**Kick-off: servo joint for robot kits**

A consumer robot-kit brand wants a geared servo, sold under its own name, that serves as one joint of an arm or a walking robot. Owners bolt it between the brand's brackets, and repair it themselves. We will make 10,000 a year.

**Performance**
- 6 to 7.4 V DC. At 7.4 V: 1.7 N m at stall, 286 degrees/s unloaded, 13 W at most when stalled.
- 0.5 N m held for long periods. It must carry 5 kg hung from one bracket screw on the driven side.
- 300 degrees of controlled travel. Being forced past that must break nothing inside.
- It knows its angle at switch-on, and reads it within 1 degree.
- A blocked joint protects itself.

**Size and surroundings**
- At most 40 wide, 56 long and 55 mm deep over everything except the cable.
- At most 85 g with mounting hardware, without the cable.
- Dry rooms, with dust from floors.

**What it must fit (mm)**
- A U-bracket straddles the joint. It screws to a driven face and a free-turning face on the same axis, 42 apart. Each has twelve 1.6 holes on an 18.2 circle: four groups of three, 20 degrees apart. The bracket has a 12 hole on the axis.
- Owners also fit their own 25-tooth horns, 5.9 across.
- Fixed brackets bolt with M2 screws and nuts to a front and a rear face, 29.7 apart. Along the body from the output axis, the side holes lie at -5, 12.2 and 29.4, in rows 30 apart. Two end holes lie at 35.6, 17.2 apart.
- Four-way leads, 2.5 pitch, 3 A a contact: ground, supply and an RS-485 pair. Two ports, so that joints can be chained.

**Repair**
- An owner changes any gear with a screwdriver, without soldering.

**Maker**
- A builder of small geared drives. Assembly is by hand, and the shop cannot grind bores under 3 mm.

---

## What 1.7 N m and 286 degrees/s leave open

I take a brushed motor, 17 across and 18 long, that runs at 11,500 rpm. It stalls at about 9.2 mN m behind the fuse, bridge and shunt. With four greased meshes I estimate 77% efficiency.

- Torque needs a ratio of at least 1.7 / (0.0092 × 0.77) = 240.
- Speed allows at most 11,500 / (286 / 6) = 241.

The window is one unit wide. Stages of 11:52, 13:54, 11:40 and 11:37 give 240.2.

The other load cases are:

- **Last mesh at stall:** 1.7 / 0.00925 = 184 N tangential, or 196 N along the line of action.
- **Hung load:** 5 kg on the 9.1 mm hole radius is 49 N and 0.45 N m. That lies inside the lasting 0.5 N m.

## Fitting the train between faces 42 mm apart

| Choice | Option | Result |
|---|---|---|
| Motor place | On the output axis | Horn face 2.8 + gears and deck 16 + motor 18 + sensor, its air gap and board 2.9 + panel 1.4 + idler 3.5 = 44.6 mm: over 42 |
| | **Beside the output, parallel** | Fits; the motor's end lies 34 mm deep |
| Stages | Three equal | 6.2 a stage needs a last wheel of 68 teeth, 34 mm across at module 0.5: wider than the 30 mm hole rows |
| | **Four** | The last wheel is 19.1 mm over its tips |
| Gear axes | One pin per gear, in line | 9.6 + 12 + 10.2 + 10.2 + 9.5 + 8.5 = 60 mm: over 56 |
| | **Two pins** | The first and third gears share one, and the body stays 46 mm long |
| Angle sensor | On the motor | Does not know the output's angle at switch-on |
| | **On the output** | Absolute, and free of gear backlash |
| Case | Cast aluminium | The plastic case is about 24 g; at twice the density the total is about 97 g: over 85 |
| | **Glass-filled nylon** | 73 g in all |

The output wheel sets the body's width: 19.1, plus 0.35 of air and a 2 mm cover wall on each side, is 23.8 mm.

## A wheel that reaches over the motor pinion

The second gear's pin stands only 0.75 mm from the motor's axis, so it cannot run back into the deck. A bridge on the deck covers the motor pinion and carries that pin. The second gear is a cup: its wheel hangs down round the bridge to meet the first gear, and its pinion stands in front. The price is a wheel that overhangs its bore.

## Teeth and pins at stall

The last mesh is 3.6 mm wide at module 0.5. Its load over width and module is 184 / (3.6 × 0.5) = 102 MPa before any tooth-form factor. That is already above acetal's strength, and the factor roughly triples it, to about brass's yield. Hence case-hardened steel. Flank pressure is the limit: I estimate 1,650 MPa at stall and 890 MPa at 0.5 N m, still to be tested.

The long pin is 2.5 mm, seated in the deck and the front cover. Between seat middles 12.5 mm apart, the last mesh bends it with 196 × 5.9 × 6.6 / 12.5 = 610 N mm. The third gear's wheel adds about 90. Over a section modulus of 1.53 mm³ that is about 460 MPa, which suits a hardened dowel.

The wheels' teeth are thinned and the roots are deep, so that moulded seats 0.1 mm too close do not jam the train. At true centres the last mesh has 0.08 mm of backlash, or 0.5 degrees at the output.

## Carrying the output

Two shielded 6 × 10 × 3 bearings sit 7.9 mm apart. The front one is in the cover. The rear one sits partly inside the output wheel and runs on a hollow post of the deck, which saves depth. Stall puts 154 N on the rear bearing and 42 N on the front one. With the axis level, the hung load adds 49 × 4.9 / 7.9 = 30 N at the rear and 49 × 12.8 / 7.9 = 79 N in front. With the axis upright it adds 49 × 9.1 / 7.9 = 56 N to each. Tilted between the two, these combine to at most 64 and 97 N. That makes 218 and 139 N. Catalogues give this size about 220 N static, so a stall under the full hung load leaves the rear bearing no margin. At the post's foot, 7.3 mm across, 218 × 4 / 34.7 = 25 MPa.

## Reading the angle without play

A Hall sensor is soldered to the board on the output axis, and reads a magnet that turns with the output. A potentiometer's track would leave a gap of 30 degrees, in which a joint pushed beyond its travel could rest without knowing its angle. Its rotor would also have to grip the shaft again after a repair.

A flatted acetal shaft, pressed into the output gear, passes through the post and carries the magnet in its end. V ribs crush to the gear's bore and remove the play. The magnet is 2.5 across and 4 long, and stops 1 mm short of the sensor. I estimate 60 mT at the sensor's elements, 1.5 mm from the magnet. Gears and sensor both turn all round, so I fit no end stop: an overrun strikes nothing.

## Pieces and how they are made

At 10,000 a year, moulds suit the plastic parts and the steel gears.

| Piece | Material | Process | What it asks of the shape |
|---|---|---|---|
| Front cover, middle case | PA6-GF30 | injection moulding | draft, mostly 1 degree outside and 0.5 inside |
| Rear cover | PA6-GF30 | injection moulding, two slides | the slides form the two nut pockets above the socket housings |
| Horn, idler disc | PA6-GF30 | injection moulding | the core forms the spline or the bore |
| Idler bush, sensor shaft | acetal | injection moulding | flange or collar to gate on |
| Output gear | 16MnCr5 | metal injection moulding, tapped, case hardened, ground | a flat wheel face to sinter on |
| First, second and third gears | 16MnCr5 | metal injection moulding, reamed, case hardened | wheel and pinion in one; parted at a step |
| Motor pinion | brass C360 | turned, reamed, hobbed | teeth run right through |
| Control board | FR4 | four-layer board, 1 mm | forks round the motor |

The cluster gears' bores are 2.03 and 2.53 mm, too small for this shop to grind. They are reamed before hardening, and the first lot must be gauged.

Bought parts are the motor, magnet, Hall sensor, bearings, dowels, connectors, screws and nuts.

## Power, bus and a blocked joint

Both four-way sockets are wired in parallel on the board. The motor's two leads end in a keyed plug. The controller ends each current pulse at 2 A, falls back to 0.5 A after 3 s of stall, and at 70 °C switches the motor off and shorts its leads through the bridge. One joint draws 1.7 A at stall. Two stalled joints on one lead draw 3.4 A, above the 3 A contacts, so the host must limit each chain to 3 A at its own port, which guards every lead behind it.

## Assembly and repair

1. Press the pinion onto the motor, and screw the motor to the deck.
2. Push in both pins, then lay in the first and second gears.
3. Lower in the output gear with its rear bearing, sensor shaft and magnet, then the third gear. Grease the train.
4. Close the front cover, which already holds its bearing.
5. Push on the board, and plug in the motor.
6. Fit the rear cover and four 2 × 30 screws, then idler and horn.
7. Store the sensor's zero with the horn at neutral.

For repair, horn and idler come off first. With the front cover off, the third and second gears lift out. The first gear lies under the output gear. That one lifts out with its sensor shaft and magnet, which touch neither the post nor the board.

## Check against the brief

| Target | Verdict |
|---|---|
| 1.7 N m at stall | Not shown: 9.2 mN m × 240.2 × 0.77 = 1.70 leaves no margin on an estimated efficiency. That has to be tested; if it is lower, the train needs a higher ratio and the motor still more speed |
| 286 degrees/s | Missed by calculation: 11,500 / 240.2 × 6 = 287, before the drag of the gear train, which takes more than the 1 to spare. Once that drag is measured, the motor must be wound for more speed, and the controller's current limits set to the same torques. A tenth fewer turns take 1.11 times the current through 0.81 of the resistance, so the watts at stall stay about the same (1.11² × 0.81 = 1.00) |
| 6 to 7.4 V, 13 W | Too close to call: with the board's own 40 mA, 7.4 × 1.74 = 12.9 W, to be measured with the faster motor, whose current limit must keep it within 13 W; at 6 V stall torque falls to about 1.4 N m |
| 0.5 N m lasting | 0.5 A gives about 0.5 N m with nothing to spare, so the lasting current must be set from the measured efficiency; motor heat and tooth life to be tested |
| 5 kg on one screw | Bearings met: 0.45 N m, and at most about 110 N on a bearing good for 220 while the load is held. The screw's grip in the horn's 2.2 mm of nylon has still to be worked out, and tested for creep. A stall on top of it leaves the rear bearing no margin, so that one needs a higher static rating |
| 300 degrees, overrun harmless | Travel met: the controller's range is 150 degrees each way, and nothing strikes beyond it. Harmless isn't shown: forced back against full motor torque, the output takes about 1.7 / 0.77² = 2.9 N m, and the rear bearing 154 × 2.9 / 1.7 = 263 N, over its 220. Beyond the travel the controller must drop to 0.5 A at once |
| Angle at switch-on | Met: the Hall sensor reads all round, so a joint pushed beyond its 300 degrees knows its angle too; the motor's stray field has to be tested |
| Reading within 1 degree | To be tested; the zero is stored at assembly, and must be stored again after a change of output gear. For a magnet 0.2 mm off the sensor's middle I estimate 0.3 degrees, before the sensor's own error |
| Blocked joint | To be tested |
| 40 × 56 × 55 mm | Met: 35.5 × 50.6 × 49.6, over the screw heads |
| 85 g | Met: 73 g |
| Dust | To be tested; stepped lips, a 0.15 mm shaft gap and 0.3 mm beside the sockets, no seals |
| Brackets, horns, leads | Met once fitted: faces 42.0 apart, and 29.7 for fixed brackets; hub 8.2 and bush 10.6 pass the 12 mm hole; spline of 25 teeth, 5.9 across; four ways at 2.5 pitch. To go on, the U-bracket's arms must spring about 4 mm apart, with the bush and the horn's screw out; the brand has yet to say whether they can |
| Two ports, chaining | Two ports fitted; chaining stays open until the brand confirms the host's limit of 3 A for the whole chain |
| Any gear changed without soldering | Met: the first, second and third gears lift out. The output gear and the motor pinion have press fits, which a screwdriver can't undo, so we sell both as ready-pressed spares: the gear with bearing, sensor shaft and magnet, the pinion on a motor with leads and plug |
| 10,000 a year, hand assembly | The processes suit the number, and no bore under 3 mm is ground; the hours of hand assembly have still to be worked out |

Two limits remain for the user. There is no holding brake, so an unpowered joint can be pushed round. A load it holds up would drop when the supply fails or the motor cuts out at 70 °C. At the cut-out the bridge shorts the motor's leads and lets the load sink. When the supply fails, a switch that closes without power must do the same. That switch has still to be chosen, and how fast the load sinks has to be tested. Bracket screws may enter the horn by less than 2.8 mm, or they scrape the case.

Not yet in the model that follows:

- **Holding up its release:** shorting switch, faster motor with its current limits, the drop to 0.5 A beyond the travel, stronger rear bearing.
- **Due by the first sale:** the host's 3 A limit.

design.py (build123d, millimetres) builds the pieces and their assembly, and ends with product, the parts list, where each made piece names the folder of its shop programs. Its other words: bodies: what moves as one, the first standing still; joins: how the copies of a body hold; joints: a tree, each at 0 in the pose drawn; couples: gears, screws, belts and cables; cables: drawn only; order: each copy with the way it comes from, and how far; show: about six seconds of the product at work; beside: lies by the product; yearly: how many are made in a year; spec: the ratings, loads, sizes and flows of such a product; drives: what moves each axis; tools: tool points with their payload; tolerances: datums, sizes and fits that matter, by piece. Part 1 of 2:

FILE: design.py
"""SR-508 robot servo: a 6 to 7.4 V joint with a 240:1 metal gear train, a horn in front and an idler behind.

The servo's own frame has its origin where the output axis meets the front face. X runs across
the case, Y along it toward the motor, and Z into its depth.
"""

import math
from typing import NamedTuple

from build123d import *


# Case
AXIS_HEIGHT = 37.7
DEPTH = 35.7
FRONT_SEAM, REAR_SEAM = 7.5, 28.7
BODY_W, BODY_L, BODY_R = 23.8, 45.4, 1.3  # at the front seam
BODY_Y = 10.2  # from the output axis to the middle of the body
DRAFT, CORE_DRAFT = 1, 0.5
WALL, COVER_WALL, FRONT_WALL, REAR_WALL = 1.7, 2, 1.5, 1.4  # sides of the middle case and of the covers, and both panels
LIP_W, LIP_H, LIP_PLAY, LIP_SET_BACK = 0.8, 1, 0.1, 4  # stepped lips that close the seams, and end so far from the case screws
SEAM_BREAK, ROOT_R = 0.15, 0.4
PANEL_EDGE = 0.7
GROOVES, GROOVE_PITCH, GROOVE_W, GROOVE_DEPTH = 3, 1, 0.6, 0.2
LABEL_W, LABEL_L, LABEL_DEPTH, LABEL_Y = 15.6, 7.5, 0.2, 22.6
REAR_BEVEL = (1.6, 2.4)  # of the rear panel's ends: along the case, and deep

# Flanges
FLANGE_W, FLANGE_T, FLANGE_SET_BACK = 35.5, 1.9, 3
FLANGE_END_W, FLANGE_R, FLANGE_EDGE = 27.4, 1, 0.35
LOBE_FLAT, LOBE_SLOPE, NOTCH_DEPTH = 7.4, 4.6, 3.2
MOUNT_HOLE, MOUNT_SPAN, MOUNT_PITCH = 2.4, 30, 17.2
MOUNT_Y, END_HOLE_Y = 12.2, 35.6  # the middle side hole, and the two end holes
NUT_POCKET, NUT_RIB = 4.15, 2  # the pocket takes an ISO 4032 M2 nut, 4 across flats
NUT_GRIP, NIB_R, NIB_X = 3.75, 0.4, 0.5  # two nibs in each pocket pinch the nut's flats, so that it stays without its screw
FRONT_RIB_H = 2.4

# Case screws
CASE_SCREW_X, CASE_SCREW_L, CASE_SCREW_LENGTH = 8.8, 40, 30
BOSS_R, SCREW_CLEAR, SCREW_PILOT, HEAD_ROOM_R = 2.05, 2.2, 1.6, 2.1

# Two hollow spigots round diagonal case screws set the front cover to the middle case: one in a round seat, one in a slot
SPIGOT_D, SPIGOT_BORE, SPIGOT_H, SPIGOT_PLAY, SPIGOT_SLOT, SPIGOT_BOSS_R = 3.6, 2.1, 1.5, 0.06, 0.2, 2.7

# Side sockets: Molex 5267 headers and 5264 plugs, four ways at 2.5 pitch
SOCKET_L, SOCKET_W, SOCKET_H = 12.4, 4.9, 5.9
SOCKET_X, SOCKET_Y, SOCKET_PIN_SET = 14.2, 23.4, 1.8  # the row of pins, and from it to the outer face
WAYS, WAY_PITCH, SOCKET_PIN_D, SOCKET_FLOOR = 4, 2.5, 0.7, 1.9
PLUG_L, PLUG_T, PLUG_H, PLUG_COLLAR = 10.8, 3.2, 7.9, 3
HOUSING_X, HOUSING_WALL = 17.3, 1
HOUSING_NOSE_L, HOUSING_L, HOUSING_RAMP = 15.4, 16.8, 2
SOCKET_PLAY, SOCKET_LEAD_IN = 0.3, 0.3  # on each side of a soldered socket
TAB_ROOM_L = 14.6  # room for the board's tab
LID_T, LID_PLAY, LID_CORE_W, LID_WEB_L = 0.9, 0.1, 1.4, 9.6  # the lid shuts that room, and is the floor of the lower nut pocket
TIP_ROOM = 1.5  # a well in that floor takes the tip of an M2x6 that comes through a bracket of 1 or more

# Horn and idler
DISC_D, DISC_T, DISC_EDGE = 24, 2.2, 0.3
DISC_HOLE, DISC_PCD, DISC_HOLE_STEP = 1.6, 18.2, 20
HORN_GAP, HUB_D, HUB_H, HUB_EDGE = 0.6, 8.2, 3.6, 0.6
HORN_FLOOR, HORN_SCREW_CLEAR, HORN_SCREW_ROOM = 1, 2.7, 5.2
IDLER_GAP, IDLER_EDGE = 1.3, 0.7
IDLER_HUB_D, IDLER_POST_D, IDLER_FLOAT = 11, 5, 0.1
BUSH_D, BUSH_FLANGE_D, BUSH_FLANGE_T = 8, 10.6, 1.2
BUSH_PLAY, BUSH_FIT = 0.1, 0.01  # the disc runs on the bush, and the bush sits snugly on its post's taper


class Gear(NamedTuple):
    """An involute spur gear."""

    module: float
    teeth: int
    shift: float = 0
    pressure_angle: float = 20
    thinning: float = 0.05  # of the module
    clearance: float = 0.4  # of the module, from its root to its mate's tip

    @property
    def pitch_d(self):
        return self.module * self.teeth

    @property
    def tip_d(self):
        return self.pitch_d + 2 * self.module * (1 + self.shift)

    @property
    def root_d(self):
        return self.tip_d - 2 * self.module * (2 + self.clearance)

    @property
    def backlash(self):
        return round(self.thinning * self.module, 3)


# Gear train: three one-piece cluster gears on two plain pins. The wheels' teeth are thinned and the roots are deep, so that
# every mesh stays free with its seats 0.1 too close
MOTOR_PINION, WHEEL_1 = Gear(0.3, 11, 0.4, clearance=0.32), Gear(0.3, 52, -0.4, thinning=0.2)
PINION_1, WHEEL_2 = Gear(0.3, 13, 0.5), Gear(0.3, 54, thinning=0.2)  # their shift spreads them to the centres of the next pair
PINION_2, WHEEL_3 = Gear(0.4, 11, 0.4), Gear(0.4, 40, -0.4, thinning=0.15)
PINION_3, OUTPUT_WHEEL = Gear(0.5, 11, 0.4), Gear(0.5, 37, -0.4, thinning=0.11, clearance=0.25)
LONG_PIN_Y = (PINION_3.pitch_d + OUTPUT_WHEEL.pitch_d) / 2
SHORT_PIN_Y = LONG_PIN_Y + (PINION_2.pitch_d + WHEEL_3.pitch_d) / 2
MOTOR_Y = LONG_PIN_Y + (MOTOR_PINION.pitch_d + WHEEL_1.pitch_d) / 2
LONG_PIN_D, LONG_PIN, SHORT_PIN_D, SHORT_PIN, SHORT_PIN_Z = 2.5, 15, 2, 10, 1.2
PIN_PLAY, PIN_SOCKET_PLAY = 0.03, 0.1  # in the gears, and in the front cover
PRESS, LIGHT_PRESS = 0.03, 0.02  # in metal, and in plastic
END_FLOAT, BACK_FLOAT = 0.1, 0.2  # in front of a gear, and behind it
GEAR_GAP, BREAK = 0.3, 0.1
WHEEL_1_W, WHEEL_2_W, WHEEL_3_W, OUTPUT_W = 1, 1.5, 2.3, 3.6
PINION_1_W, PINION_2_W, PINION_3_W, MOTOR_PINION_W = 2.3, 2.9, 4.1, 2.2
CUP_D, CUP_BORE, CUP_WEB, CUP_H = 10.5, 8.5, 1.5, 4.1  # wheel 2 reaches down over the bridge

# Output shaft and its shielded MR106ZZ bearings
BEARING_BORE, BEARING_D, BEARING_W = 6, 10, 3
INNER_RING_D, OUTER_RING_BORE, BEARING_LIP, SEAT_WALL = 7.3, 8.6, 0.6, 1.2
COLLAR_H, LIP_RELIEF, SHAFT_HOLE = 0.3, 0.1, 6.3  # a low collar under the horn closes the cover round the shaft
SPLINE_TEETH, SPLINE_D, SPLINE_ROOT_D, SPLINE_LAND, SPLINE_DEPTH = 25, 5.9, 5.3, 0.14, 3.7  # the 25T spline of standard servos
SHOULDER_D, SHOULDER_R = 7, 0.5
OUTPUT_HUB_D, OUTPUT_HUB_H, RING_RELIEF, OUTPUT_FLOAT = 11.6, 1.4, 0.3, 0.15
JOURNAL_D, COVER_SEAT_D = BEARING_BORE - 0.01, BEARING_D - 0.05  # the front bearing is pressed into the cover, and slips over the shaft
POST_D, HUB_SEAT_D = BEARING_BORE - 0.04, BEARING_D - 0.01  # the rear bearing is pressed into the gear, and slips over the post
HORN_SCREW_D, HORN_SCREW_LENGTH, HORN_THREAD_L, HORN_TAP_DRILL = 2.5, 6, 6.5, 2.05
TRAVEL = 300  # the controller's range; gears and sensor turn all round, so an overrun strikes nothing

# A shaft with one flat is pressed into the output gear, and carries a magnet in front of the Hall sensor on the board
SENSOR_D, SENSOR_FLAT, SENSOR_GRIP = 3.5, 3, 2.8
SENSOR_COLLAR_D, SENSOR_COLLAR_T, SENSOR_ROOM = 4.8, 1, 0.6  # the collar keeps it captive in front of the post
CRUSH_H, CRUSH_RAMP = 0.2, 0.6  # V ribs crush to the size of the gear's bore and press the flat home, so that the shaft has no play
CRUSH_SPREAD = 30  # two ribs stand so many degrees aside
SENSOR_RELIEF = 0.1  # behind the collar the shaft is plain round, and so much thinner
MAGNET_D, MAGNET_L, MAGNET_PRESS = 2.5, 4, 0.05
HALL_W, HALL_H, HALL_GAP = 3, 0.9, 1  # the gap is the air between magnet and sensor

# Deck, motor and board
DECK_T, PAD_H, PIN_BOSS_D = 2, 0.2, 4.9
BRIDGE_D, BRIDGE_ROOF, BRIDGE_POST_D = 7.2, 1.3, 4.4
MOTOR_D, MOTOR_L, MOTOR_NOSE_D, MOTOR_NOSE_H, MOTOR_SHAFT_D = 17, 18, 5, 1.2, 2
MOTOR_SCREW_D, MOTOR_SCREW_SPAN, MOTOR_SCREW_LENGTH, MOTOR_TAG_SPAN = 1.6, 11, 4, 7
MOTOR_PLAY, RIB_T, IDLER_SCREW_LENGTH = 0.15, 1, 6
BOARD_Z, BOARD_T, BOARD_PLAY, BOARD_RIB_SPAN = 23.1, 1, 0.2, 8
PEGS, PEG_HOLE, PEG_H, PEG_POST_D = [(8.2, -3.4), (-8.2, 8.9)], 1.6, 1.5, 2.8  # they set the Hall sensor on the output axis, and keep it from turning
FINGER_X, FINGER_T, FINGER_L = 11.1, 1.1, 10
PIN_HOLE, PILOT_PLAY = 0.85, 0.05
NOSE_BORE, POST_BORE = MOTOR_NOSE_D + PILOT_PLAY, SENSOR_D + 0.4

# The motor's plug: Molex Pico-EZmate 78171 header and 78172 plug, two ways at 1.2 pitch
MOTOR_SOCKET_Y, MOTOR_SOCKET_W, MOTOR_SOCKET_L, MOTOR_SOCKET_H, MOTOR_WAY_PITCH = 6.2, 4.2, 4.5, 1.45, 1.2
MOTOR_SOCKET_WALL, MOTOR_SOCKET_FLOOR = 0.6, 0.3

# Depths that follow
FRONT_PARTING = FLANGE_SET_BACK + FLANGE_T
REAR_FLANGE_Z = DEPTH - FLANGE_SET_BACK
REAR_PARTING = REAR_FLANGE_Z - FLANGE_T
THRUST_Z = BEARING_LIP + BEARING_W  # the bearing seat and the short pin's boss end here
PINION_2_Z = THRUST_Z + END_FLOAT
WHEEL_3_Z = THRUST_Z + PAD_H + END_FLOAT
OUTPUT_Z = WHEEL_3_Z + WHEEL_3_W + GEAR_GAP
OUTPUT_END = OUTPUT_Z + OUTPUT_W + OUTPUT_HUB_H
INNER_BEARING_Z = OUTPUT_END - BEARING_W
KEY_Z = INNER_BEARING_Z - RING_RELIEF
SENSOR_Z = KEY_Z - SENSOR_COLLAR_T - SENSOR_GRIP
SENSOR_L = BOARD_Z - HALL_H - HALL_GAP - SENSOR_Z
WHEEL_2_Z = PINION_2_Z + PINION_2_W
PINION_1_Z = WHEEL_3_Z + WHEEL_3_W + PINION_3_W + END_FLOAT
WHEEL_1_Z = PINION_1_Z + PINION_1_W
DECK_Z = WHEEL_1_Z + WHEEL_1_W + END_FLOAT + PAD_H
DECK_BACK = DECK_Z + DECK_T
DECK_PARTING = DECK_BACK - 0.5
LONG_PIN_Z = DECK_BACK - LONG_PIN  # it runs through the deck, and stops on the motor's partition
MOTOR_PINION_Z = WHEEL_1_Z - 0.2
BRIDGE_Z = MOTOR_PINION_Z - GEAR_GAP - BRIDGE_ROOF
SPLINE_Z = -HORN_GAP - SPLINE_DEPTH
SPLINE_END = -COLLAR_H
SOCKET_Z = BOARD_Z - SOCKET_H
BOARD_HELD_Z = BOARD_Z + BOARD_T + END_FLOAT
IDLER_END = DEPTH + IDLER_GAP + DISC_T


def slope(angle):
    return math.tan(math.radians(angle))


SPREAD = (REAR_SEAM - FRONT_SEAM) * slope(DRAFT)  # each side of the body grows so much toward the rear
REAR_W, REAR_L = BODY_W + 2 * SPREAD, BODY_L + 2 * SPREAD
CASE_SCREWS = [(x * CASE_SCREW_X, BODY_Y + y * CASE_SCREW_L / 2) for y in (-1, 1) for x in (-1, 1)]
SIDE_HOLES = [(MOUNT_SPAN / 2, MOUNT_Y + k * MOUNT_PITCH) for k in (-1, 0, 1)]
MOUNTS = [  # each mounting hole, turned the way its nut pocket opens
    *(Location((x, y)) for x, y in SIDE_HOLES),
    *(Location((-x, y), 180) for x, y in SIDE_HOLES),
    *(Location((side * MOUNT_PITCH / 2, END_HOLE_Y), 90) for side in (-1, 1)),
]
PINS = [(0, LONG_PIN_Y), (0, SHORT_PIN_Y)]
MOTOR_SCREWS = [(side * MOTOR_SCREW_SPAN / 2, MOTOR_Y) for side in (-1, 1)]
SPIGOTS = CASE_SCREWS[1:3]
WAY_PLACES = [(k - (WAYS - 1) / 2) * WAY_PITCH for k in range(WAYS)]
SOCKET_BACK = SOCKET_X + SOCKET_PIN_SET - SOCKET_W - SOCKET_PLAY
ROOM_X = HOUSING_X - HOUSING_WALL  # the inside of a socket housing


# ---------------------------------------------------------------- features and outlines


def prism(sketch, start, end, draft=0, mode=Mode.ADD):
    """Extrudes a sketch from one depth to another, narrowing by the draft."""
    root = Plane(origin=(0, 0, start), z_dir=(0, 0, end - start))
    for face in sketch.faces():
        solid = Solid.extrude(Pos(0, 0, start) * face, (0, 0, end - start))
        sides = [f for f in solid.faces() if f.bounding_box().size.Z > 1e-3]
        add(solid.draft(sides, root, draft) if draft else solid, mode=mode)


def pocket(sketch, start, end, draft):
    """Cuts a moulded room, with its floor rounded into its walls."""
    with BuildPart(mode=Mode.PRIVATE) as room:
        prism(sketch, start, end, draft)
        fillet(edges_at(room, end), ROOT_R)
    add(room.part, mode=Mode.SUBTRACT)


def circles(d, places=((0, 0),)):
    with BuildSketch() as sketch:
        with Locations(*places):
            Circle(d / 2)
    return sketch.sketch


def rectangles(w, length, places, r=0):
    with BuildSketch() as sketch:
        with Locations(*places):
            RectangleRounded(w, length, r) if r else Rectangle(w, length)
    return sketch.sketch


def turned(points):
    """A solid of revolution about Z through (diameter, z) points."""
    with BuildPart() as part:
        with BuildSketch(Plane.XZ):
            Polygon(*[(d / 2, z) for d, z in points], align=None)
        revolve(axis=Axis.Z)
    return part.part


def lead_in(d, z, way, places=((0, 0),), size=0.3):
    """The chamfers at the mouths of holes that run from depth z in the direction way."""
    cone = turned([(0, z), (d + 2 * size, z), (d, z + way * size), (0, z + way * size)])
    return [Pos(place) * cone for place in places]


def edges_at(part, z):
    return part.edges().filter_by(lambda e: abs(e.bounding_box().min.Z - z) + abs(e.bounding_box().max.Z - z) < 1e-3)


def body_outline(w, length):
    return rectangles(w, length, [(0, BODY_Y)], BODY_R + (w - BODY_W) / 2)


def cut_corners(w, length, r, corner=0.3):
    """A rectangle on the body's middle, less a block of radius r round each case screw."""
    with BuildSketch() as sketch:
        with Locations((0, BODY_Y)):
            Rectangle(w, length)
        for x, y in CASE_SCREWS:
            with Locations((x + math.copysign(5, x), y + math.copysign(5, y - BODY_Y))):
                RectangleRounded(10 + 2 * r, 10 + 2 * r, r, mode=Mode.SUBTRACT)
        fillet([v for v in sketch.vertices() if min(abs(abs(v.X) - w / 2), abs(abs(v.Y - BODY_Y) - length / 2)) < 1e-4], corner)
    return sketch.sketch


def chamber(w, length, wall=WALL, boss_r=BOSS_R, corner=2 * ROOT_R):
    """The room inside a body of this size."""
    return cut_corners(w - 2 * wall, length - 2 * wall, boss_r, corner)


def lips(w, length, play=0):
    """Four straight lips along the inside of a cover's walls; with play, the steps that take them."""
    across, along = w / 2 - COVER_WALL, length / 2 - COVER_WALL
    side = CASE_SCREW_L - 2 * LIP_SET_BACK + 4 * play
    end = 2 * CASE_SCREW_X - 2 * LIP_SET_BACK + 4 * play
    with BuildSketch() as sketch:
        with Locations((0, BODY_Y)):
            with GridLocations(2 * across + LIP_W, 0, 2, 1):
                Rectangle(LIP_W + 2 * play, side)
            with GridLocations(0, 2 * along + LIP_W, 1, 2):
                Rectangle(end, LIP_W + 2 * play)
    return sketch.sketch


def flange_outline(length):
    """Three lobes a side, flush with the top of a body of this length."""
    top, edge = BODY_Y - length / 2, FLANGE_W / 2
    half = [(FLANGE_END_W / 2, top), (edge, top + LOBE_SLOPE)]
    for _, y in SIDE_HOLES[:2]:
        half += [(edge, y + LOBE_FLAT / 2), (edge - NOTCH_DEPTH, y + MOUNT_PITCH / 2), (edge, y + MOUNT_PITCH - LOBE_FLAT / 2)]
    half += [(edge, AXIS_HEIGHT - LOBE_SLOPE), (FLANGE_END_W / 2, AXIS_HEIGHT)]
    with BuildSketch() as sketch:
        Polygon(*half, *[(-x, y) for x, y in reversed(half)], align=None)
        fillet(sketch.vertices(), FLANGE_R)
    return sketch.sketch


def nut_pockets(nibbed):
    """Each opens outward; those named have an upright nib on both walls."""
    corner, half = NUT_POCKET / math.sqrt(3), NUT_POCKET / 2
    with BuildSketch() as sketch:
        with Locations(*MOUNTS):
            Polygon((-corner, 0), (-corner / 2, -half), (5, -half), (5, half), (-corner / 2, half), align=None)
        with Locations(*nibbed), Locations((NIB_X, 0)), GridLocations(0, NUT_GRIP + 2 * NIB_R, 1, 2):
            Circle(NIB_R, mode=Mode.SUBTRACT)
    return sketch.sketch


def nut_ribs(length, nibbed):
    """Two ribs behind each mounting hole, with a nut pocket between them."""
    with BuildSketch() as sketch:
        with Locations(*MOUNTS):
            Rectangle(7.4, NUT_POCKET + 2 * NUT_RIB)
        add(nut_pockets(nibbed), mode=Mode.SUBTRACT)
        add(flange_outline(length), mode=Mode.INTERSECT)
    return sketch.sketch


def grooves(start, end, out):
    """The three fine grooves between two points of a face whose outward normal is out."""
    run, out = Vector(end) - Vector(start), Vector(out)
    across = Plane(origin=start, x_dir=out.cross(run).normalized(), z_dir=run.normalized())
    up = math.copysign(GROOVE_DEPTH, across.y_dir.dot(out))
    with BuildPart() as part:
        with BuildSketch(across):
            with GridLocations(GROOVE_PITCH, 0, GROOVES, 1):
                Polygon((0, -up), (0.75 * GROOVE_W, up / 2), (-0.75 * GROOVE_W, up / 2), align=None)
        extrude(amount=run.length, dir=run.normalized())
    return part.part


def flank(gear, tip_d, foot_d):
    """(radius, half the tooth's angle) at five places along an involute flank, from its foot to the tip."""
    pressure = math.radians(gear.pressure_angle)
    base = gear.pitch_d / 2 * math.cos(pressure)
    thickness = gear.module * (math.pi / 2 + 2 * gear.shift * math.tan(pressure)) - gear.backlash
    foot = max(base, foot_d / 2)
    radii = [foot + (tip_d / 2 - foot) * (k / 4) ** 1.5 for k in range(5)]
    involute = lambda angle: math.tan(angle) - angle
    return [(r, math.degrees(thickness / gear.pitch_d + involute(pressure) - involute(math.acos(min(base / r, 1))))) for r in radii]


def polar(r, angle):
    return r * math.cos(math.radians(angle)), r * math.sin(math.radians(angle))


def teeth(gear, tip_d=None):
    """A gear's outline with round roots, and one tooth on +X."""
    tip_d, foot_r = tip_d or gear.tip_d, gear.root_d / 2 + (gear.clearance + 0.05) * gear.module
    side = flank(gear, tip_d, 2 * foot_r)
    foot, tip, step = side[0][1], side[-1][1], 360 / gear.teeth
    with BuildSketch() as sketch:
        with BuildLine():
            for middle in (k * step for k in range(gear.teeth)):
                for way in (-1, 1):
                    if side[0][0] > foot_r:
                        Line(polar(foot_r, middle + way * foot), polar(side[0][0], middle + way * foot))
                    Spline(*[polar(r, middle + way * angle) for r, angle in side])
                CenterArc((0, 0), tip_d / 2, middle - tip, 2 * tip)
                ThreePointArc(polar(foot_r, middle + foot), polar(gear.root_d / 2, middle + step / 2), polar(foot_r, middle + step - foot))
        make_face()
    return sketch.sketch


def spline(play=0):
    """The 25T servo spline, with one tooth on +X."""
    step, land = 360 / SPLINE_TEETH, math.degrees(SPLINE_LAND / SPLINE_D)
    tooth = [(SPLINE_D, -land), (SPLINE_D, land), (SPLINE_ROOT_D, step / 2 - land), (SPLINE_ROOT_D, step / 2 + land)]
    with BuildSketch() as sketch:
        Polygon(*[polar((d + play) / 2, k * step + angle) for k in range(SPLINE_TEETH) for d, angle in tooth], align=None)
    return sketch.sketch


def d_section(play=0):
    """The sensor shaft's section in the gear, with its flat toward +X."""
    with BuildSketch() as sketch:
        Circle((SENSOR_D + play) / 2)
        with Locations((SENSOR_FLAT + (play - SENSOR_D) / 2, 0)):
            Rectangle(SENSOR_D, SENSOR_D, align=(Align.MIN, Align.CENTER), mode=Mode.SUBTRACT)
    return sketch.sketch


# ---------------------------------------------------------------- the case


def make_front_cover():
    top = BODY_Y - BODY_L / 2
    with BuildPart() as cover:
        prism(body_outline(BODY_W, BODY_L), FRONT_PARTING, 0, DRAFT)
        fillet(edges_at(cover, 0), PANEL_EDGE)
        with BuildPart():
            prism(flange_outline(BODY_L), FRONT_PARTING, FLANGE_SET_BACK, DRAFT)
            fillet(edges(Select.LAST).group_by(Axis.Z)[0], FLANGE_EDGE)
        prism(body_outline(BODY_W, BODY_L), FRONT_PARTING, FRONT_SEAM)
        prism(nut_ribs(BODY_L, MOUNTS), FRONT_PARTING, FRONT_PARTING + FRONT_RIB_H)
        prism(circles(MOUNT_HOLE, MOUNTS), FLANGE_SET_BACK, FRONT_PARTING, mode=Mode.SUBTRACT)
        add(grooves((0, top, FRONT_PARTING), (0, top + FRONT_PARTING * slope(DRAFT), 0), (0, -1, 0)), mode=Mode.SUBTRACT)
        add(grooves((0, top, 0), (0, top + BODY_L, 0), (0, 0, -1)), mode=Mode.SUBTRACT)
        prism(rectangles(LABEL_W, LABEL_L, [(0, LABEL_Y)], 0.3), 0, LABEL_DEPTH + 0.05, mode=Mode.SUBTRACT)
        # gear room with the bearing seat, the sockets of both pins and the spigots
        prism(circles(BEARING_D + 2 * SEAT_WALL), LABEL_DEPTH + 0.05, -COLLAR_H, DRAFT)
        pocket(chamber(BODY_W, BODY_L, COVER_WALL, corner=1.5 * ROOT_R), FRONT_SEAM, FRONT_WALL, CORE_DRAFT)
        prism(lips(BODY_W, BODY_L), FRONT_SEAM, FRONT_SEAM + LIP_H)
        prism(circles(BEARING_D + 2 * SEAT_WALL), FRONT_WALL, THRUST_Z, DRAFT)
        prism(rectangles(RIB_T, BODY_L - 2 * WALL + 1, [(0, BODY_Y)]), FRONT_WALL, THRUST_Z - GEAR_GAP)
        prism(rectangles(BODY_W - 2 * WALL + 1, RIB_T, PINS), FRONT_WALL, THRUST_Z - GEAR_GAP)
        for pin, d, start, end in zip(PINS, (LONG_PIN_D, SHORT_PIN_D), (LONG_PIN_Z, SHORT_PIN_Z), (THRUST_Z + PAD_H, THRUST_Z)):
            prism(circles(d + 2 * SEAT_WALL, [pin]), FRONT_WALL, end, DRAFT)
            prism(circles(d + PIN_SOCKET_PLAY, [pin]), start - END_FLOAT, end, mode=Mode.SUBTRACT)
            add(lead_in(d + PIN_SOCKET_PLAY, end, -1, [pin]), mode=Mode.SUBTRACT)
        prism(circles(COVER_SEAT_D), BEARING_LIP, THRUST_Z, mode=Mode.SUBTRACT)
        prism(circles(OUTER_RING_BORE), BEARING_LIP - LIP_RELIEF, BEARING_LIP, mode=Mode.SUBTRACT)
        prism(circles(SHAFT_HOLE), -COLLAR_H, BEARING_LIP, mode=Mode.SUBTRACT)
        end = FRONT_SEAM + SPIGOT_H
        with Locations(*SPIGOTS):
            add(turned([(SPIGOT_BORE, FRONT_SEAM), (SPIGOT_D, FRONT_SEAM), (SPIGOT_D, end - 0.3), (SPIGOT_D - 0.6, end), (SPIGOT_BORE, end)]))
        prism(circles(SCREW_PILOT, CASE_SCREWS), FRONT_WALL, FRONT_SEAM, mode=Mode.SUBTRACT)
        add(lead_in(COVER_SEAT_D, THRUST_Z, -1), mode=Mode.SUBTRACT)
        add(lead_in(SCREW_PILOT, FRONT_SEAM, -1, CASE_SCREWS, (SPIGOT_BORE - SCREW_PILOT) / 2), mode=Mode.SUBTRACT)
    return cover.part


def socket_housing():
    """The outside of the housing on +X: a narrow nose round the socket, and a wider part round the board."""
    ramp = BOARD_Z - HOUSING_RAMP
    rows = [(SOCKET_Z, HOUSING_NOSE_L), (ramp, HOUSING_NOSE_L), (BOARD_Z, HOUSING_L), (REAR_SEAM, HOUSING_L)]
    inner = BODY_W / 2 - 1
    with BuildPart() as housing:
        for z, length in rows:
            outer = HOUSING_X - (REAR_SEAM - z) * slope(DRAFT)
            lean = ((ramp if length == HOUSING_NOSE_L else REAR_SEAM) - z) * slope(DRAFT)
            with BuildSketch(Plane.XY.offset(z)):
                with Locations(((inner + outer) / 2, SOCKET_Y)):
                    Rectangle(outer - inner, length - 2 * lean)
        loft(ruled=True)
    return housing.part


def socket_window():
    """The window in which the socket on +X shows, open to the front and to the side."""
    wall = BODY_W / 2 + (SOCKET_Z - FRONT_SEAM) * slope(DRAFT)
    with BuildPart() as window:
        for z, inner, play in ((SOCKET_Z, wall, SOCKET_PLAY + 0.06), (BOARD_Z, wall + SOCKET_H * slope(3.5), SOCKET_PLAY)):
            with BuildSketch(Plane.XY.offset(z)):
                with Locations(((inner + FLANGE_W / 2) / 2, SOCKET_Y)):
                    Rectangle(FLANGE_W / 2 - inner, SOCKET_L + 2 * play)
        loft(ruled=True)
    return window.part


def socket_mouth():
    """The lead-in at both ends of the pocket on +X, behind its window."""
    with BuildPart() as mouth:
        for z, outer, play in ((BOARD_Z - 2 * SOCKET_LEAD_IN, ROOM_X - 0.25, -0.05), (BOARD_Z, ROOM_X - 0.1, SOCKET_LEAD_IN)):
            with BuildSketch(Plane.XY.offset(z)):
                with Locations((SOCKET_BACK + 0.06, SOCKET_Y)):
                    Rectangle(outer - SOCKET_BACK - 0.06, SOCKET_L + 2 * (SOCKET_PLAY + play), align=(Align.MIN, Align.CENTER))
        loft(ruled=True)
    return mouth.part


def spigot_seats():
    (x, y), (slot_x, slot_y) = SPIGOTS
    with BuildSketch() as sketch:
        with Locations((x, y)):
            Circle((SPIGOT_D + SPIGOT_PLAY) / 2)
        with Locations((slot_x, slot_y)):
            SlotCenterToCenter(SPIGOT_SLOT, SPIGOT_D + SPIGOT_PLAY, rotation=math.degrees(math.atan2(slot_y - y, slot_x - x)))
    return sketch.sketch


def motor_pocket():
    """A curved partition on one side of the motor, and a rib from each corner on the other."""
    with BuildSketch() as sketch:
        with Locations((0, MOTOR_Y)):
            Circle(MOTOR_D / 2 + MOTOR_PLAY + RIB_T)
            with Locations((0, -3)):
                Rectangle(2 * MOTOR_D, MOTOR_D, align=(Align.CENTER, Align.MIN), mode=Mode.SUBTRACT)
        for x, y in CASE_SCREWS[2:]:
            with Locations(Location((x, y), math.degrees(math.atan2(MOTOR_Y - y, -x)))):
                Rectangle(5, RIB_T + 0.1, align=(Align.MIN, Align.CENTER))
        with Locations((0, MOTOR_Y)):
            Circle(MOTOR_D / 2 + MOTOR_PLAY - 0.05, mode=Mode.SUBTRACT)
    return sketch.sketch


def wheel_1_room():
    """What the first wheel needs of the bridge, on its way in and where it meets the motor pinion."""
    d, roof = WHEEL_1.tip_d + 2 * GEAR_GAP, BRIDGE_Z + BRIDGE_ROOF
    with BuildPart() as room:
        with Locations(PINS[0]):
            add(turned([(0, WHEEL_2_Z), (d + 0.14, WHEEL_2_Z), (d, roof), (d - 0.2, DECK_Z), (0, DECK_Z)]))
        prism(rectangles(2 * BRIDGE_D, d, [(0, MOTOR_Y)]), WHEEL_2_Z, DECK_Z, mode=Mode.INTERSECT)
    return room.part


def make_middle_case():
    top = BODY_Y - BODY_L / 2
    rear_top = BODY_Y - REAR_L / 2 + WALL
    shoulder = OUTPUT_END + OUTPUT_FLOAT
    with BuildPart() as case:
        prism(body_outline(REAR_W, REAR_L), REAR_SEAM, FRONT_SEAM, DRAFT)
        chamfer(edges_at(case, FRONT_SEAM), SEAM_BREAK)
        add(grooves((0, top, FRONT_SEAM), (0, top - SPREAD, REAR_SEAM), (0, -1, 0)), mode=Mode.SUBTRACT)
        add(socket_housing())
        add(socket_housing().mirror(Plane.YZ))  # the far side's housing
        # the rooms on both sides of the deck
        pocket(chamber(BODY_W, BODY_L, boss_r=SPIGOT_BOSS_R), FRONT_SEAM, DECK_Z, CORE_DRAFT)
        pocket(chamber(REAR_W, REAR_L), REAR_SEAM, DECK_BACK, DRAFT)
        prism(lips(BODY_W, BODY_L, LIP_PLAY), FRONT_SEAM, FRONT_SEAM + LIP_H + 0.15, mode=Mode.SUBTRACT)
        prism(lips(REAR_W, REAR_L, LIP_PLAY), REAR_SEAM, REAR_SEAM - LIP_H - 0.15, mode=Mode.SUBTRACT)
        with BuildPart(mode=Mode.PRIVATE) as side_room:
            inner = REAR_W / 2 - WALL - 0.5
            prism(rectangles(ROOM_X - SOCKET_BACK, TAB_ROOM_L, [((ROOM_X + SOCKET_BACK) / 2, SOCKET_Y)]), REAR_SEAM, BOARD_Z, CORE_DRAFT)
            prism(rectangles(2, TAB_ROOM_L - 2.6, [(inner + 1, SOCKET_Y - 1.3)]), REAR_SEAM, BOARD_Z, CORE_DRAFT)
            prism(rectangles(3, SOCKET_L + 2 * SOCKET_PLAY, [(SOCKET_BACK + 1.56, SOCKET_Y)]), BOARD_Z, SOCKET_Z, CORE_DRAFT)
            prism(rectangles(2, SOCKET_L - 2 + 2 * SOCKET_PLAY, [(inner + 1, SOCKET_Y - 1)]), BOARD_Z, SOCKET_Z, CORE_DRAFT)
            add([socket_window(), socket_mouth()])
        add([side_room.part, side_room.part.mirror(Plane.YZ)], mode=Mode.SUBTRACT)
        # gear side: bearing post, thrust pad, and the bridge over the motor pinion
        add(turned([(0, DECK_Z), (SHOULDER_D + 0.3, DECK_Z), (SHOULDER_D + 0.2, shoulder), (POST_D, shoulder),
                    (POST_D, INNER_BEARING_Z + 0.4), (POST_D - 0.6, INNER_BEARING_Z + 0.1), (0, INNER_BEARING_Z + 0.1)]))
        prism(circles(PIN_BOSS_D, PINS[:1]), DECK_Z, DECK_Z - PAD_H)
        with BuildPart():
            prism(circles(BRIDGE_D, [(0, MOTOR_Y)]), DECK_Z, BRIDGE_Z, DRAFT)
            prism(circles(BRIDGE_POST_D, PINS[1:]), BRIDGE_Z, WHEEL_2_Z + CUP_WEB + BACK_FLOAT, DRAFT)
            add(wheel_1_room(), mode=Mode.SUBTRACT)
        # motor side: motor pocket, and the posts, pegs and ledges of the board
        prism(motor_pocket(), DECK_BACK, BOARD_Z, CORE_DRAFT)
        prism(circles(PEG_POST_D, PEGS), DECK_BACK, BOARD_Z, CORE_DRAFT)
        prism(rectangles(2, RIB_T + 0.1, [(math.copysign(REAR_W / 2 - WALL - 0.5, x), y) for x, y in PEGS]), DECK_BACK, BOARD_Z - 0.6, CORE_DRAFT)
        with Locations(*PEGS):
            peg, tip = PEG_HOLE - PILOT_PLAY, BOARD_Z + PEG_H
            add(turned([(0, BOARD_Z), (peg, BOARD_Z), (peg, tip - 0.5), (peg - 0.6, tip), (0, tip)]))
        prism(rectangles(RIB_T + 0.1, 2.4, [(side * BOARD_RIB_SPAN / 2, rear_top + 0.6) for side in (-1, 1)]), DECK_BACK, BOARD_Z, CORE_DRAFT)
        # holes
        prism(circles(NOSE_BORE, [(0, MOTOR_Y)]), DECK_BACK, DECK_Z, mode=Mode.SUBTRACT)
        prism(circles(NOSE_BORE, [(0, MOTOR_Y)]), DECK_Z, BRIDGE_Z + BRIDGE_ROOF, DRAFT, Mode.SUBTRACT)
        prism(circles(MOTOR_SCREW_D + 0.2, MOTOR_SCREWS), DECK_Z, DECK_BACK, mode=Mode.SUBTRACT)
        prism(circles(POST_BORE + 0.15), DECK_BACK, INNER_BEARING_Z, CORE_DRAFT, Mode.SUBTRACT)
        prism(circles(LONG_PIN_D - LIGHT_PRESS, PINS[:1]), DECK_Z - PAD_H, DECK_BACK, mode=Mode.SUBTRACT)
        prism(circles(SHORT_PIN_D - LIGHT_PRESS, PINS[1:]), WHEEL_2_Z, SHORT_PIN_Z + SHORT_PIN, mode=Mode.SUBTRACT)
        prism(spigot_seats(), FRONT_SEAM, FRONT_SEAM + SPIGOT_H + 0.2, mode=Mode.SUBTRACT)
        for seam in (FRONT_SEAM, REAR_SEAM):
            mouth = SCREW_CLEAR + 2 * abs(seam - DECK_PARTING) * slope(CORE_DRAFT)
            prism(circles(mouth, CASE_SCREWS), seam, DECK_PARTING, CORE_DRAFT, Mode.SUBTRACT)
        add(lead_in(NOSE_BORE, DECK_BACK, -1, [(0, MOTOR_Y)]), mode=Mode.SUBTRACT)
    return case.part


def tip_well():
    """On +X: the room for the screw's tip in the floor of the lower nut pocket, out to the lid's edges."""
    x, y = SIDE_HOLES[-1]
    with BuildSketch() as sketch:
        with Locations((x - MOUNT_HOLE / 2, y - MOUNT_HOLE / 2)):
            Rectangle(FLANGE_W / 2 - x + MOUNT_HOLE / 2, (MOUNT_HOLE + NUT_POCKET) / 2, align=Align.MIN)
    return sketch.sketch


def lying_nibs():
    """On +X: the nibs of the lower nut pocket run the way it opens, and taper toward its mouth."""
    x, y = SIDE_HOLES[-1]
    nib = turned([(0, -2), (2 * NIB_R, -2), (2 * NIB_R, NIB_X), (NIB_R / 2, NIB_X + 1), (0, NIB_X + 1)])
    return [Pos(x, y + side * (NUT_GRIP / 2 + NIB_R), (REAR_SEAM + REAR_PARTING) / 2) * Rot(0, 90, 0) * nib for side in (-1, 1)]


def housing_lid():
    """On +X: a cored web under the flange, a lid that fills the mouth of the socket housing, and a finger across the board's tab."""
    length, inner, outer = TAB_ROOM_L - 2 * LID_PLAY, SOCKET_BACK + LID_PLAY, ROOM_X - LID_PLAY
    start, end, underside = SOCKET_Y - length / 2, SOCKET_Y + length / 2, REAR_SEAM - LID_T
    well_x, well_y = (v - MOUNT_HOLE / 2 - LID_T for v in SIDE_HOLES[-1])
    with BuildPart() as lid:
        prism(rectangles(FLANGE_W / 2 - inner, LID_WEB_L, [((FLANGE_W / 2 + inner) / 2, start + LID_WEB_L / 2 - 0.4)]), REAR_PARTING, REAR_SEAM)
        prism(flange_outline(REAR_L), REAR_PARTING, REAR_SEAM, mode=Mode.INTERSECT)
        prism(rectangles(outer - inner, length, [((outer + inner) / 2, SOCKET_Y)]), REAR_SEAM, underside)
        prism(rectangles(outer - well_x, end - well_y, [((outer + well_x) / 2, (end + well_y) / 2)]), underside, underside - TIP_ROOM)
        prism(tip_well(), REAR_SEAM, REAR_SEAM - TIP_ROOM, mode=Mode.SUBTRACT)
        prism(rectangles(outer - FINGER_X - 0.4, FINGER_T, [((outer + FINGER_X) / 2 - 0.1, start + 0.8)]), underside, BOARD_HELD_Z, CORE_DRAFT)
        core = rectangles(LID_CORE_W, LID_WEB_L - 2.6, [((REAR_W + LID_CORE_W) / 2, start + LID_WEB_L / 2 + 0.2)], ROOT_R)
        prism(core, underside, REAR_PARTING, DRAFT, Mode.SUBTRACT)
    return lid.part


def make_rear_cover():
    top, bottom = BODY_Y - REAR_L / 2, BODY_Y + REAR_L / 2
    along, deep = REAR_BEVEL
    floor = DEPTH - REAR_WALL
    with BuildPart() as cover:
        prism(cut_corners(REAR_W, REAR_L, HEAD_ROOM_R), REAR_PARTING, DEPTH, DRAFT)
        with BuildSketch(Plane.YZ):
            Polygon((top - along, DEPTH - 2 * deep), (bottom + along, DEPTH - 2 * deep), (bottom - along, DEPTH), (top + along, DEPTH), align=None)
        extrude(amount=REAR_W, both=True, mode=Mode.INTERSECT)
        with BuildPart():
            prism(flange_outline(REAR_L), REAR_PARTING, REAR_FLANGE_Z, DRAFT)
            fillet(edges(Select.LAST).group_by(Axis.Z)[-1], FLANGE_EDGE)
        with BuildPart() as skirt:
            prism(body_outline(REAR_W, REAR_L), REAR_PARTING, REAR_SEAM)
            chamfer(edges_at(skirt, REAR_SEAM), SEAM_BREAK)
        prism(nut_ribs(REAR_L, [m for m in MOUNTS if m.position.Y != SIDE_HOLES[-1][1]]), REAR_PARTING, REAR_SEAM)
        add([*lying_nibs(), *(nib.mirror(Plane.YZ) for nib in lying_nibs())])
        prism(circles(MOUNT_HOLE, MOUNTS), REAR_PARTING, REAR_FLANGE_Z, mode=Mode.SUBTRACT)
        add(grooves((0, top, REAR_PARTING), (0, top + (DEPTH - REAR_PARTING) * slope(DRAFT), DEPTH), (0, -1, 0)), mode=Mode.SUBTRACT)
        # room for the motor's end, lips, the housings' lids, fingers that hold the board down, and the idler's post
        prism(chamber(REAR_W, REAR_L, COVER_WALL), REAR_SEAM, REAR_FLANGE_Z - WALL, mode=Mode.SUBTRACT)
        pocket(cut_corners(REAR_W - 2 * COVER_WALL, REAR_L - 2 * WALL - 1, HEAD_ROOM_R + SEAT_WALL, 2 * ROOT_R), REAR_FLANGE_Z - WALL, floor, DRAFT)
        prism(lips(REAR_W, REAR_L), REAR_SEAM, REAR_SEAM - LIP_H)
        prism(rectangles(FINGER_T, FINGER_L, [(side * (FINGER_X + 0.1), SOCKET_Y - 1.6) for side in (-1, 1)]), REAR_SEAM, BOARD_HELD_Z, CORE_DRAFT)
        add([housing_lid(), housing_lid().mirror(Plane.YZ)])
        ribs = [(side * BOARD_RIB_SPAN / 2, top + WALL) for side in (-1, 1)]
        prism(rectangles(RIB_T + 0.2, 3, [(x, y + 0.8) for x, y in ribs]), floor, REAR_SEAM, CORE_DRAFT)
        prism(rectangles(RIB_T + 0.1, 1.6, [(x, y + 1) for x, y in ribs]), REAR_SEAM, BOARD_HELD_Z, CORE_DRAFT)
        prism(circles(IDLER_POST_D), DEPTH, IDLER_END + IDLER_FLOAT, CORE_DRAFT)
        prism(circles(SCREW_PILOT), floor, IDLER_END + IDLER_FLOAT, mode=Mode.SUBTRACT)
        prism(circles(SCREW_CLEAR, CASE_SCREWS), REAR_SEAM, REAR_FLANGE_Z, mode=Mode.SUBTRACT)
        add(lead_in(SCREW_PILOT, IDLER_END + IDLER_FLOAT, -1), mode=Mode.SUBTRACT)
    return cover.part


# ---------------------------------------------------------------- horn and idler

DISC_HOLES = [polar(DISC_PCD / 2, 90 * group + k * DISC_HOLE_STEP) for group in range(4) for k in (-1, 0, 1)]


def make_horn():
    """Its back face lies on z = 0, and the hub points to +Z."""
    top = DISC_T + HUB_H
    with BuildPart() as horn:
        prism(circles(DISC_D), 0, DISC_T, DRAFT)
        prism(circles(HUB_D), DISC_T, top, DRAFT)
        fillet(edges_at(horn, DISC_T), DISC_EDGE)
        fillet(edges_at(horn, top), HUB_EDGE)
        prism(circles(DISC_HOLE, DISC_HOLES), 0, DISC_T, mode=Mode.SUBTRACT)
        # spline socket and screw seat
        prism(spline(0.01), 0, SPLINE_DEPTH, mode=Mode.SUBTRACT)
        add(lead_in(SPLINE_ROOT_D - 0.1, 0, 1, size=0.45), mode=Mode.SUBTRACT)
        prism(circles(HORN_SCREW_CLEAR), 0, top, mode=Mode.SUBTRACT)
        prism(circles(HORN_SCREW_ROOM), SPLINE_DEPTH + HORN_FLOOR, top, mode=Mode.SUBTRACT)
    return horn.part


def make_idler():
    """Its outer face lies on z = 0, and the hub points to +Z."""
    top = DISC_T + IDLER_GAP - IDLER_FLOAT
    with BuildPart() as idler:
        prism(circles(DISC_D), 0, DISC_T, DRAFT)
        fillet(edges_at(idler, DISC_T), IDLER_EDGE)
        prism(circles(IDLER_HUB_D), DISC_T, top, DRAFT)
        fillet(edges_at(idler, DISC_T).sort_by(SortBy.LENGTH)[0], ROOT_R)
        prism(circles(DISC_HOLE, DISC_HOLES), 0, DISC_T, mode=Mode.SUBTRACT)
        prism(circles(BUSH_D + BUSH_PLAY), 0, top, mode=Mode.SUBTRACT)
        add(lead_in(BUSH_D + BUSH_PLAY, 0, 1), mode=Mode.SUBTRACT)
    return idler.part


def make_idler_bush():
    """The flange's inner face lies on z = 0, and the journal points to -Z."""
    end = -(DISC_T + IDLER_GAP)
    mouth, floor = ((IDLER_POST_D + BUSH_FIT) / 2 - rise * slope(CORE_DRAFT) for rise in (0.3, -end))
    with BuildPart() as bush:
        with BuildSketch(Plane.XZ):
            Polygon((SCREW_CLEAR / 2, 0), (floor, 0), (mouth, end + 0.3), (mouth + 0.3, end), (BUSH_D / 2 - 0.3, end),
                    (BUSH_D / 2, end + 0.3), (BUSH_D / 2, 0), (BUSH_FLANGE_D / 2, 0), (BUSH_FLANGE_D / 2 - 0.03, BUSH_FLANGE_T - 0.3),
                    (BUSH_FLANGE_D / 2 - 0.3, BUSH_FLANGE_T), (SCREW_CLEAR / 2, BUSH_FLANGE_T), align=None)
        revolve(axis=Axis.Z)
    return bush.part


# ---------------------------------------------------------------- gears


def make_output_gear(stock=0):
    """Stock is left on the diameter of both bearing seats and of the screw's hole."""
    journal, seat, socket = JOURNAL_D + stock, HUB_SEAT_D - stock, KEY_Z - SENSOR_COLLAR_T
    with BuildPart() as gear:
        prism(spline(), SPLINE_Z, SPLINE_END)
        add(turned([(0, SPLINE_Z), (SPLINE_ROOT_D - 0.1, SPLINE_Z), (SPLINE_D + 0.2, SPLINE_Z + 0.35), (SPLINE_D + 0.2, SPLINE_END), (0, SPLINE_END)]), mode=Mode.INTERSECT)
        add(turned([(0, SPLINE_END), (SPLINE_D + 0.02, SPLINE_END), (journal, SPLINE_END + 0.4), (journal, THRUST_Z),
                    (SHOULDER_D, THRUST_Z), (SHOULDER_D, OUTPUT_Z), (0, OUTPUT_Z)]))
        prism(teeth(OUTPUT_WHEEL), OUTPUT_Z, OUTPUT_Z + OUTPUT_W)
        fillet(edges_at(gear, OUTPUT_Z).sort_by(SortBy.LENGTH)[-1], SHOULDER_R)
        prism(circles(OUTPUT_HUB_D), OUTPUT_Z + OUTPUT_W, OUTPUT_END)
        prism(circles(seat), INNER_BEARING_Z, OUTPUT_END, mode=Mode.SUBTRACT)
        prism(circles(OUTER_RING_BORE), KEY_Z, OUTPUT_END, mode=Mode.SUBTRACT)
        prism(circles(SENSOR_COLLAR_D + 2 * SENSOR_ROOM), socket, KEY_Z, mode=Mode.SUBTRACT)
        prism(d_section(-PRESS), SENSOR_Z - 0.2, socket, mode=Mode.SUBTRACT)
        add(lead_in(HUB_SEAT_D - 0.2, OUTPUT_END, -1, size=0.4), mode=Mode.SUBTRACT)
        if stock:
            prism(circles(HORN_TAP_DRILL - stock), SENSOR_Z, SPLINE_Z, CORE_DRAFT, Mode.SUBTRACT)
        else:
            prism(circles(HORN_TAP_DRILL), SPLINE_Z, SENSOR_Z, mode=Mode.SUBTRACT)
            prism(circles(HORN_SCREW_D), SPLINE_Z, SPLINE_Z + HORN_THREAD_L, mode=Mode.SUBTRACT)
    return gear.part


def crush_rib(d, root, end, aside=0):
    """A V rib along a round of diameter d on X, across from the flat. Beyond its end it runs out in a ramp."""
    crest, half = d / 2 + CRUSH_H, 2 * CRUSH_H
    with BuildPart() as rib:
        for x, r in ((root, crest), (end, crest), (end + math.copysign(CRUSH_RAMP, end - root), d / 2 - 0.02)):
            with BuildSketch(Plane.YZ.offset(x)):
                with PolarLocations(r - half, 1, aside - 90):
                    RegularPolygon(half, 4)
        loft(ruled=True)
    return rib.part


def make_sensor_shaft():
    """It lies along X from the gear's end, with its flat toward +Z. The magnet's seat is in the other end."""
    collar = SENSOR_GRIP + SENSOR_COLLAR_T / 2
    with BuildPart() as shaft:
        for start, end, section in ((0, collar, d_section()), (collar, SENSOR_L, circles(SENSOR_D - SENSOR_RELIEF))):
            with BuildSketch(Plane.YZ.offset(start)):
                add(section, rotation=90)
            extrude(amount=end - start)
        chamfer(shaft.edges().group_by(Axis.X)[0], 0.3)
        chamfer(shaft.edges().group_by(Axis.X)[-1], 0.2)
        with Locations((collar, 0, 0)):
            Cylinder(SENSOR_COLLAR_D / 2, SENSOR_COLLAR_T, rotation=(0, 90, 0))
        add([crush_rib(SENSOR_D, collar, 0.3 + CRUSH_RAMP, side * CRUSH_SPREAD) for side in (-1, 1)])
        with Locations((SENSOR_L, 0, 0)):
            Cylinder((MAGNET_D - MAGNET_PRESS) / 2, 2 * MAGNET_L, rotation=(0, 90, 0), mode=Mode.SUBTRACT)
    return shaft.part


def pinion(form, start, end):
    """Teeth from a wheel's face to a free end with a broken edge."""
    with BuildPart() as part:
        prism(teeth(form, form.tip_d + 0.02), start, end)
        add(turned([(0, start), (form.tip_d, start), (form.tip_d, end - 2 * BREAK), (form.tip_d - 4 * BREAK, end), (0, end)]), mode=Mode.INTERSECT)
    return part.part


def running_bore(pin_d, start, end, stock):
    d, mouth = pin_d + PIN_PLAY - stock, BREAK + stock / 2
    return turned([(0, start), (d + 2 * mouth, start), (d, start + mouth), (d, end - mouth), (d + 2 * mouth, end), (0, end)])


def cluster_gear(wheel_form, wheel_w, pinion_form, pinion_w, stock):
    """The wheel's outer face lies on z = 0, and the pinion points to +Z. Stock is left in the bore, for reaming."""
    with BuildPart() as gear:
        prism(teeth(wheel_form), 0, wheel_w)
        add(pinion(pinion_form, wheel_w, wheel_w + pinion_w))
        add(running_bore(LONG_PIN_D, 0, wheel_w + pinion_w, stock), mode=Mode.SUBTRACT)
    return gear.part


def make_first_gear(stock=0):
    return cluster_gear(WHEEL_1, WHEEL_1_W, PINION_1, PINION_1_W, stock)

def make_second_gear(stock=0):
    """The wheel's rim lies on z = 0, and the pinion stands on top of the cup."""
    top = WHEEL_2_W + CUP_H
    with BuildPart() as gear:
        prism(teeth(WHEEL_2), 0, WHEEL_2_W)
        prism(circles(CUP_D), WHEEL_2_W, top, CORE_DRAFT)
        pocket(circles(CUP_BORE), 0, top - CUP_WEB, CORE_DRAFT)
        add(pinion(PINION_2, top, top + PINION_2_W))
        add(running_bore(SHORT_PIN_D, top - CUP_WEB, top + PINION_2_W, stock), mode=Mode.SUBTRACT)
    return gear.part


def make_third_gear(stock=0):
    return cluster_gear(WHEEL_3, WHEEL_3_W, PINION_3, PINION_3_W, stock)


def make_motor_pinion():
    with BuildPart() as gear:
        prism(teeth(MOTOR_PINION), 0, MOTOR_PINION_W)
        prism(circles(MOTOR_SHAFT_D), 0, MOTOR_PINION_W, mode=Mode.SUBTRACT)
        add(lead_in(MOTOR_SHAFT_D, MOTOR_PINION_W, -1, size=BREAK), mode=Mode.SUBTRACT)
    return gear.part


# ---------------------------------------------------------------- the board

SOCKET_PINS = [(side * SOCKET_X, SOCKET_Y + y) for side in (-1, 1) for y in WAY_PLACES]


def board_outline():
    """It forks round the motor, and a tab reaches into each socket housing."""
    lean = (REAR_SEAM - BOARD_Z) * slope(DRAFT)
    half = REAR_W / 2 - WALL - lean - BOARD_PLAY
    top = BODY_Y - REAR_L / 2 + WALL + lean + BOARD_PLAY
    tab, reach = TAB_ROOM_L / 2 - BOARD_PLAY, ROOM_X - BOARD_PLAY - 0.1
    boss_x, boss_y = CASE_SCREW_X - BOSS_R - lean - BOARD_PLAY, CASE_SCREW_L / 2 - BOSS_R - lean - BOARD_PLAY
    side = [(boss_x, top), (boss_x, BODY_Y - boss_y), (half, BODY_Y - boss_y), (half, SOCKET_Y - tab), (reach, SOCKET_Y - tab),
            (reach, SOCKET_Y + tab), (FINGER_X + 0.3, SOCKET_Y + tab), (FINGER_X + 0.3, BODY_Y + boss_y - 0.3), (FINGER_X - 2, BODY_Y + boss_y - 0.3),
            (FINGER_X - 2, MOTOR_Y)]
    with BuildSketch() as sketch:
        Polygon(*side, *[(-x, y) for x, y in reversed(side)], align=None)
        with Locations((0, MOTOR_Y)):
            Circle(FINGER_X - 2, mode=Mode.SUBTRACT)
        fillet([v for v in sketch.vertices() if abs(v.Y - MOTOR_Y) > 0.01], 0.5)
    return sketch.sketch


def make_board():
    with BuildPart() as board:
        prism(board_outline(), 0, BOARD_T)
        prism(circles(PIN_HOLE, SOCKET_PINS), 0, BOARD_T, mode=Mode.SUBTRACT)
        prism(circles(PEG_HOLE, PEGS), 0, BOARD_T, mode=Mode.SUBTRACT)
    return board.part


# ---------------------------------------------------------------- bought parts

MOTOR_TAG_Z, MOTOR_TAG_REACH = MOTOR_L - 1.6, 7.8


def make_motor_stator():
    """The can, from its mounting face at z = 0."""
    with BuildPart() as motor:
        add(turned([(0, -MOTOR_NOSE_H), (MOTOR_NOSE_D - 0.4, -MOTOR_NOSE_H), (MOTOR_NOSE_D, 0.2 - MOTOR_NOSE_H), (MOTOR_NOSE_D, 0),
                    (MOTOR_D - 1, 0), (MOTOR_D, 0.5), (MOTOR_D, MOTOR_L - 0.9), (MOTOR_D - 0.6, MOTOR_L - 0.6), (6, MOTOR_L - 0.6),
                    (5.4, MOTOR_L), (0, MOTOR_L)]))
        prism(circles(MOTOR_SHAFT_D + 0.04), -MOTOR_NOSE_H, MOTOR_L - 0.5, mode=Mode.SUBTRACT)
        prism(circles(11.6), 3.2, MOTOR_L - 2, mode=Mode.SUBTRACT)
        prism(circles(MOTOR_SCREW_D, [(x, 0) for x, _ in MOTOR_SCREWS]), 0, 2.8, mode=Mode.SUBTRACT)
        prism(rectangles(MOTOR_D, 4, [(0, -MOTOR_D / 2)]), MOTOR_L - 2.6, MOTOR_L, mode=Mode.SUBTRACT)
        tags = [(side * MOTOR_TAG_SPAN / 2, 1 - MOTOR_TAG_REACH) for side in (-1, 1)]
        prism(rectangles(1.4, 2, tags), MOTOR_TAG_Z - 0.15, MOTOR_TAG_Z + 0.15)
    return motor.part


def make_motor_rotor():
    """The armature on its shaft, whose end is knurled for the pinion."""
    end, knurl = MOTOR_PINION_Z - DECK_BACK, MOTOR_SHAFT_D + PRESS
    with BuildPart() as rotor:
        add(turned([(0, end), (MOTOR_SHAFT_D - 0.3, end), (knurl, end + 0.15), (knurl, end + MOTOR_PINION_W), (MOTOR_SHAFT_D, end + MOTOR_PINION_W),
                    (MOTOR_SHAFT_D, 3.3), (4, 3.3), (4, 3.8), (11, 3.8), (11, 13), (4, 13),
                    (4, MOTOR_L - 2.1), (MOTOR_SHAFT_D, MOTOR_L - 2.1), (MOTOR_SHAFT_D, MOTOR_L - 0.6), (0, MOTOR_L - 0.6)]))
    return rotor.part


def make_hall_sensor():
    """It lies on z = 0."""
    with BuildPart() as hall:
        prism(rectangles(HALL_W, HALL_W, [(0, 0)]), 0, HALL_H)
    return hall.part


def motor_plug_outline(grip=0):
    """The shoulders at its nose key it in the socket. The wires leave toward +Y."""
    w, length = MOTOR_SOCKET_W - 2 * MOTOR_SOCKET_WALL, MOTOR_SOCKET_L - MOTOR_SOCKET_WALL
    with BuildSketch() as sketch:
        with Locations((0, MOTOR_SOCKET_L / 2)):
            Rectangle(w - 0.6, length, align=(Align.CENTER, Align.MAX))
        with Locations((0, -0.5)):
            Rectangle(w + grip, 1.6)
    return sketch.sketch


def make_motor_socket():
    """Molex 78171-0002. It lies on z = 0, and takes its plug from above."""
    with BuildPart() as socket:
        prism(rectangles(MOTOR_SOCKET_W, MOTOR_SOCKET_L, [(0, 0)]), 0, MOTOR_SOCKET_H)
        prism(motor_plug_outline(), MOTOR_SOCKET_FLOOR, MOTOR_SOCKET_H, mode=Mode.SUBTRACT)
    return socket.part


def make_motor_plug():
    """Molex 78172-0002 with its crimp contacts, as it sits in the socket."""
    with BuildPart() as plug:
        prism(motor_plug_outline(2 * LIGHT_PRESS), MOTOR_SOCKET_FLOOR, MOTOR_SOCKET_H + 0.1)
    return plug.part


def ring(bore, d):
    with BuildPart() as part:
        prism(circles(d), 0, BEARING_W)
        prism(circles(bore), 0, BEARING_W, mode=Mode.SUBTRACT)
        chamfer(part.edges().filter_by(GeomType.CIRCLE), 0.1)
    return part.part


def make_inner_ring():
    return ring(BEARING_BORE, INNER_RING_D)
